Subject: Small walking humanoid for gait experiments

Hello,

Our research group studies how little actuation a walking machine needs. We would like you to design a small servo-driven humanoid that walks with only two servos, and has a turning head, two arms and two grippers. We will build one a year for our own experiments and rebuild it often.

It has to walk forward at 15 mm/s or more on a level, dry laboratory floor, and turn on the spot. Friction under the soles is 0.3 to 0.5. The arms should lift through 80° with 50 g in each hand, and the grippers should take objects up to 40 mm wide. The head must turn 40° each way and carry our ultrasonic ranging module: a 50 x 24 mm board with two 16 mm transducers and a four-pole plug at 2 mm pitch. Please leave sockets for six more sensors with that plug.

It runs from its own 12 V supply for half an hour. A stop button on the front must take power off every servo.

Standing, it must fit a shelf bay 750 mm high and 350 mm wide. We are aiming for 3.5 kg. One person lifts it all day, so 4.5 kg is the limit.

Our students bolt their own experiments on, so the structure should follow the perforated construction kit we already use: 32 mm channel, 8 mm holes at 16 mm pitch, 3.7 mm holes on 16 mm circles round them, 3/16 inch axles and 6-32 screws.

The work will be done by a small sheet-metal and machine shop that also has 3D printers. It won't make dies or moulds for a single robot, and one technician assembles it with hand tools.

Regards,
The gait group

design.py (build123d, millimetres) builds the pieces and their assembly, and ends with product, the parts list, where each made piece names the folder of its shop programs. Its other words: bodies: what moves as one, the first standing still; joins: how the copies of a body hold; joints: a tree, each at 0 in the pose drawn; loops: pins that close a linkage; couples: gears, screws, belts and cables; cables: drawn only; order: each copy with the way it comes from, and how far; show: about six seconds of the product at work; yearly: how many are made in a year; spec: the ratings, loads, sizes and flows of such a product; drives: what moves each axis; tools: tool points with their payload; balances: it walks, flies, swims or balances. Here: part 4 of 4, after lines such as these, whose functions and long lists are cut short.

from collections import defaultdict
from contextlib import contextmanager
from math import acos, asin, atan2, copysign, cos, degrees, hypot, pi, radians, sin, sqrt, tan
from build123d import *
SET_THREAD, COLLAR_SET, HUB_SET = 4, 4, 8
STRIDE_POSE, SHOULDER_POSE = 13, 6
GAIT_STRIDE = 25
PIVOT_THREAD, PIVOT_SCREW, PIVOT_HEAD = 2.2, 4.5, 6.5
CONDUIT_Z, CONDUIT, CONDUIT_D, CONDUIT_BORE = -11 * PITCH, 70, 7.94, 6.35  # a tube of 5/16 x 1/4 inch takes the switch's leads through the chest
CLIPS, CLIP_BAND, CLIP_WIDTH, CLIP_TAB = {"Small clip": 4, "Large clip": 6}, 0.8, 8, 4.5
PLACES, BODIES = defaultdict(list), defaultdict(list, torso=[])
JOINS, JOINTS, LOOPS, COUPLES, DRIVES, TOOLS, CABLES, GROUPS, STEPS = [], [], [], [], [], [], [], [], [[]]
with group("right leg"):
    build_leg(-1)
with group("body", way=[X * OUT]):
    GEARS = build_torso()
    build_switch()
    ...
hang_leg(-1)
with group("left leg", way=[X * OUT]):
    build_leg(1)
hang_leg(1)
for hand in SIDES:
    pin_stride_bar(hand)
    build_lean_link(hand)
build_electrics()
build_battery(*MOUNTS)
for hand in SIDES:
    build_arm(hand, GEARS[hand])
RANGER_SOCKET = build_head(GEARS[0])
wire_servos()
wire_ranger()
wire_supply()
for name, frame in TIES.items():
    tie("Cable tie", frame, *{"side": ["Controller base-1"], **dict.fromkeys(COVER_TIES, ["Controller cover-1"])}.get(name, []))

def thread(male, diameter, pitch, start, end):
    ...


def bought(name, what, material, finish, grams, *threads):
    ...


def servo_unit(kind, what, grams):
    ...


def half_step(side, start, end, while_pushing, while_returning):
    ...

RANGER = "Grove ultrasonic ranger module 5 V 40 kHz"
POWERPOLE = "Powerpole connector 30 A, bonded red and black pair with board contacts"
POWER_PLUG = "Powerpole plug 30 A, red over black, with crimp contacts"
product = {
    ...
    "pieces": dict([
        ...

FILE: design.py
        ("Collar set screw", {"bought": f"ISO4026 M4x{COLLAR_SET}"}),
        ("Hub set screw", {"bought": f"ISO4026 M4x{HUB_SET}"}),
        ("Horn screw", {"bought": "ISO4762 M2.5x6"}),
        ("Servo tapping screw", {"bought": "TAPPING 2.9x9.5"}),
        ("Cover screw", {"bought": "TAPPING 2.9x9.5"}),
        ("Ranger screw", {"bought": "TAPPING 2.2x6.5"}),
        bought("Pivot screw", "washer-head tapping screw 2.2 x 4.5", "steel", "zinc steel", 0.4, thread(True, PIVOT_THREAD, -0.8, (0, 0, 0), (0, 0, -PIVOT_SCREW))),
        ("Sector screw", {"bought": "ISO7045 M2.5x6"}),
        *servo_unit("Servo", "standard hobby servo 6 V 0.59 N m 180 degrees", 45),
        *servo_unit("Lean servo", "metal-gear hobby servo 6 V 2.3 N m 180 degrees, steel shaft in two ball bearings", 60),
        *servo_unit("Stride servo", "metal-gear hobby servo 6 V 1.5 N m 180 degrees, 1.5 A at stall", 56),
        bought("Servo horn", "round servo horn 22 mm, 24-tooth spline", "aluminium", "aluminium", 3),
        bought("Gripper horn", "two-armed servo horn 23 mm, 24-tooth spline", "PA6-GF30", "black plastic", 0.5),
        bought("Ranger board", RANGER, "FR4", "#1c4a9c paint", 5),
        bought("Ranger socket", RANGER, "PA6", "white plastic", 0.4),
        bought("Transducer", RANGER, "aluminium", "aluminium", 2),
        bought("Transducer mesh", RANGER, "steel", "dark grey paint", 0.1),
        bought("Grove socket", "Grove socket, 4 poles, 2 mm", "PA6", "white plastic", 0.4),
        bought("Grove plug", "Grove plug, 4 poles, 2 mm", "PA6", "white plastic", 0.3),
        bought("Servo header", "pin header 1 x 3, 2.54 mm, 3 A", "PA6", "black plastic", 0.2),
        bought("Servo plug", "servo plug, 3 poles, 3 A", "PA6", "black plastic", 0.4),
        bought("Stop button", "tactile switch 12 mm with red cap", "PA6", "#d8202c plastic", 1.5),
        bought("Start button", "tactile switch 12 mm with green cap", "PA6", "#3cb896 plastic", 1.5),
        bought("USB socket", "USB type B socket", "steel", "tin", 3),
        bought("Capacitor", "electrolytic capacitor 470 uF 25 V, 10 x 12.5", "aluminium", "#28407c plastic", 1.5),
        bought("Red pole", POWERPOLE, "PC", "#d01c24 plastic", 1.5),
        bought("Black pole", POWERPOLE, "PC", "black plastic", 1.5),
        bought("Pole contact", POWERPOLE, "copper", "tin", 0.7),
        bought("Long pole contact", POWERPOLE, "copper", "tin", 0.9),
        bought("Red plug", POWER_PLUG, "PC", "#d01c24 plastic", 1.2),
        bought("Black plug", POWER_PLUG, "PC", "black plastic", 1.2),
        bought("Plug contact", POWER_PLUG, "copper", "tin", 0.7),
        bought("Blade receptacle", "insulated crimp receptacle for a 4.8 mm blade terminal, 15 A", "brass", "#28407c plastic", 0.7),
        bought("Battery", "NiMH battery pack 12 V 3 Ah", "steel", "black plastic", 584),  # 600 g with its fuse and connector
        bought("Fuse holder", "in-line holder with 10 A blade fuse", "PVC", "black plastic", 6),
        bought("Battery connector", "Powerpole plug and socket, 2 poles, 30 A", "PC", "black plastic", 10),
        bought("Battery strap", "hook-and-loop strap 12 mm", "fabric", "black fabric", 4),
        bought("Top strap", "hook-and-loop strap 20 mm", "fabric", "black fabric", 4),
        bought("Zip tie", "nylon cable tie 2.5 mm", "PA6", "black plastic", 0.2),
        bought("Conduit", f"PVC tube {CONDUIT_D} x {CONDUIT_BORE}, {CONDUIT} long", "PVC", "black plastic", 1.7),
        *[bought(name, f"nylon P-clip for a bundle of {bore} mm", "PA6", "white plastic", 0.3) for name, bore in CLIPS.items()],
        ("Power switch", {"bought": "SWITCH rocker"}),  # the type that is rated 16 A at 12 V DC
        bought("Cable tie", "hook-and-loop cable tie 11 mm", "fabric", "black fabric", 0.4),
        bought("Black coupling", "servo extension plug and socket with locking sleeve, 3 poles, 3 A", "PA6", "black plastic", 0.8),
        bought("Grey coupling", "servo extension plug and socket with locking sleeve, 3 poles, 3 A, grey", "PA6", "grey plastic", 0.8),
    ]),
    "bodies": dict(BODIES),
    "joins": JOINS,
    "joints": JOINTS,
    "loops": LOOPS,
    "couples": COUPLES,
    "drives": DRIVES,
    "tools": TOOLS,
    "balances": True,
    # 12 V, 3 Ah, 5.4 A at most in 2.6 mm wires: NiMH pack, 10 A fuse, connector (30 A), rocker switch (16 A) on two blade receptacles (15 A), the red pole of the keyed
    #   Powerpole plug in the upper supply pair; back by its black pole and the connector. The fuse also covers the lower pair, which passes the supply on.
    # 6 V, twice 5 A: two step-down converters behind the board's 10 A fuse. One feeds right shoulder, right grip, left grip (1.2 A each at stall) and stride (1.5 A), the other
    #   lean (2.4 A), left shoulder and head, each by a header and a black, red and yellow lead (ground, 6 V, pulse); a servo holds its own driver and potentiometer.
    # 5 V, 0.2 A: a third step-down converter on the board, for the processor and the eight sensor sockets; the ranger has the four-wire lead.
    # The red button shuts both converters down and resets the processor, which leaves them off until the green button is pressed.
    "cables": CABLES,
    "order": GROUPS + STEPS[0],
    "show": [*half_step(1, STRIDE_POSE, -GAIT_STRIDE, {"head": 40}, {"head": 0}),
             *half_step(-1, -GAIT_STRIDE, GAIT_STRIDE, {"head": -40}, {"head": 0, "left shoulder": 60, "right shoulder": 60, "left grip": 45, "right grip": 45})],
    "spec": {"grams": 3500, "volts": 12},
}
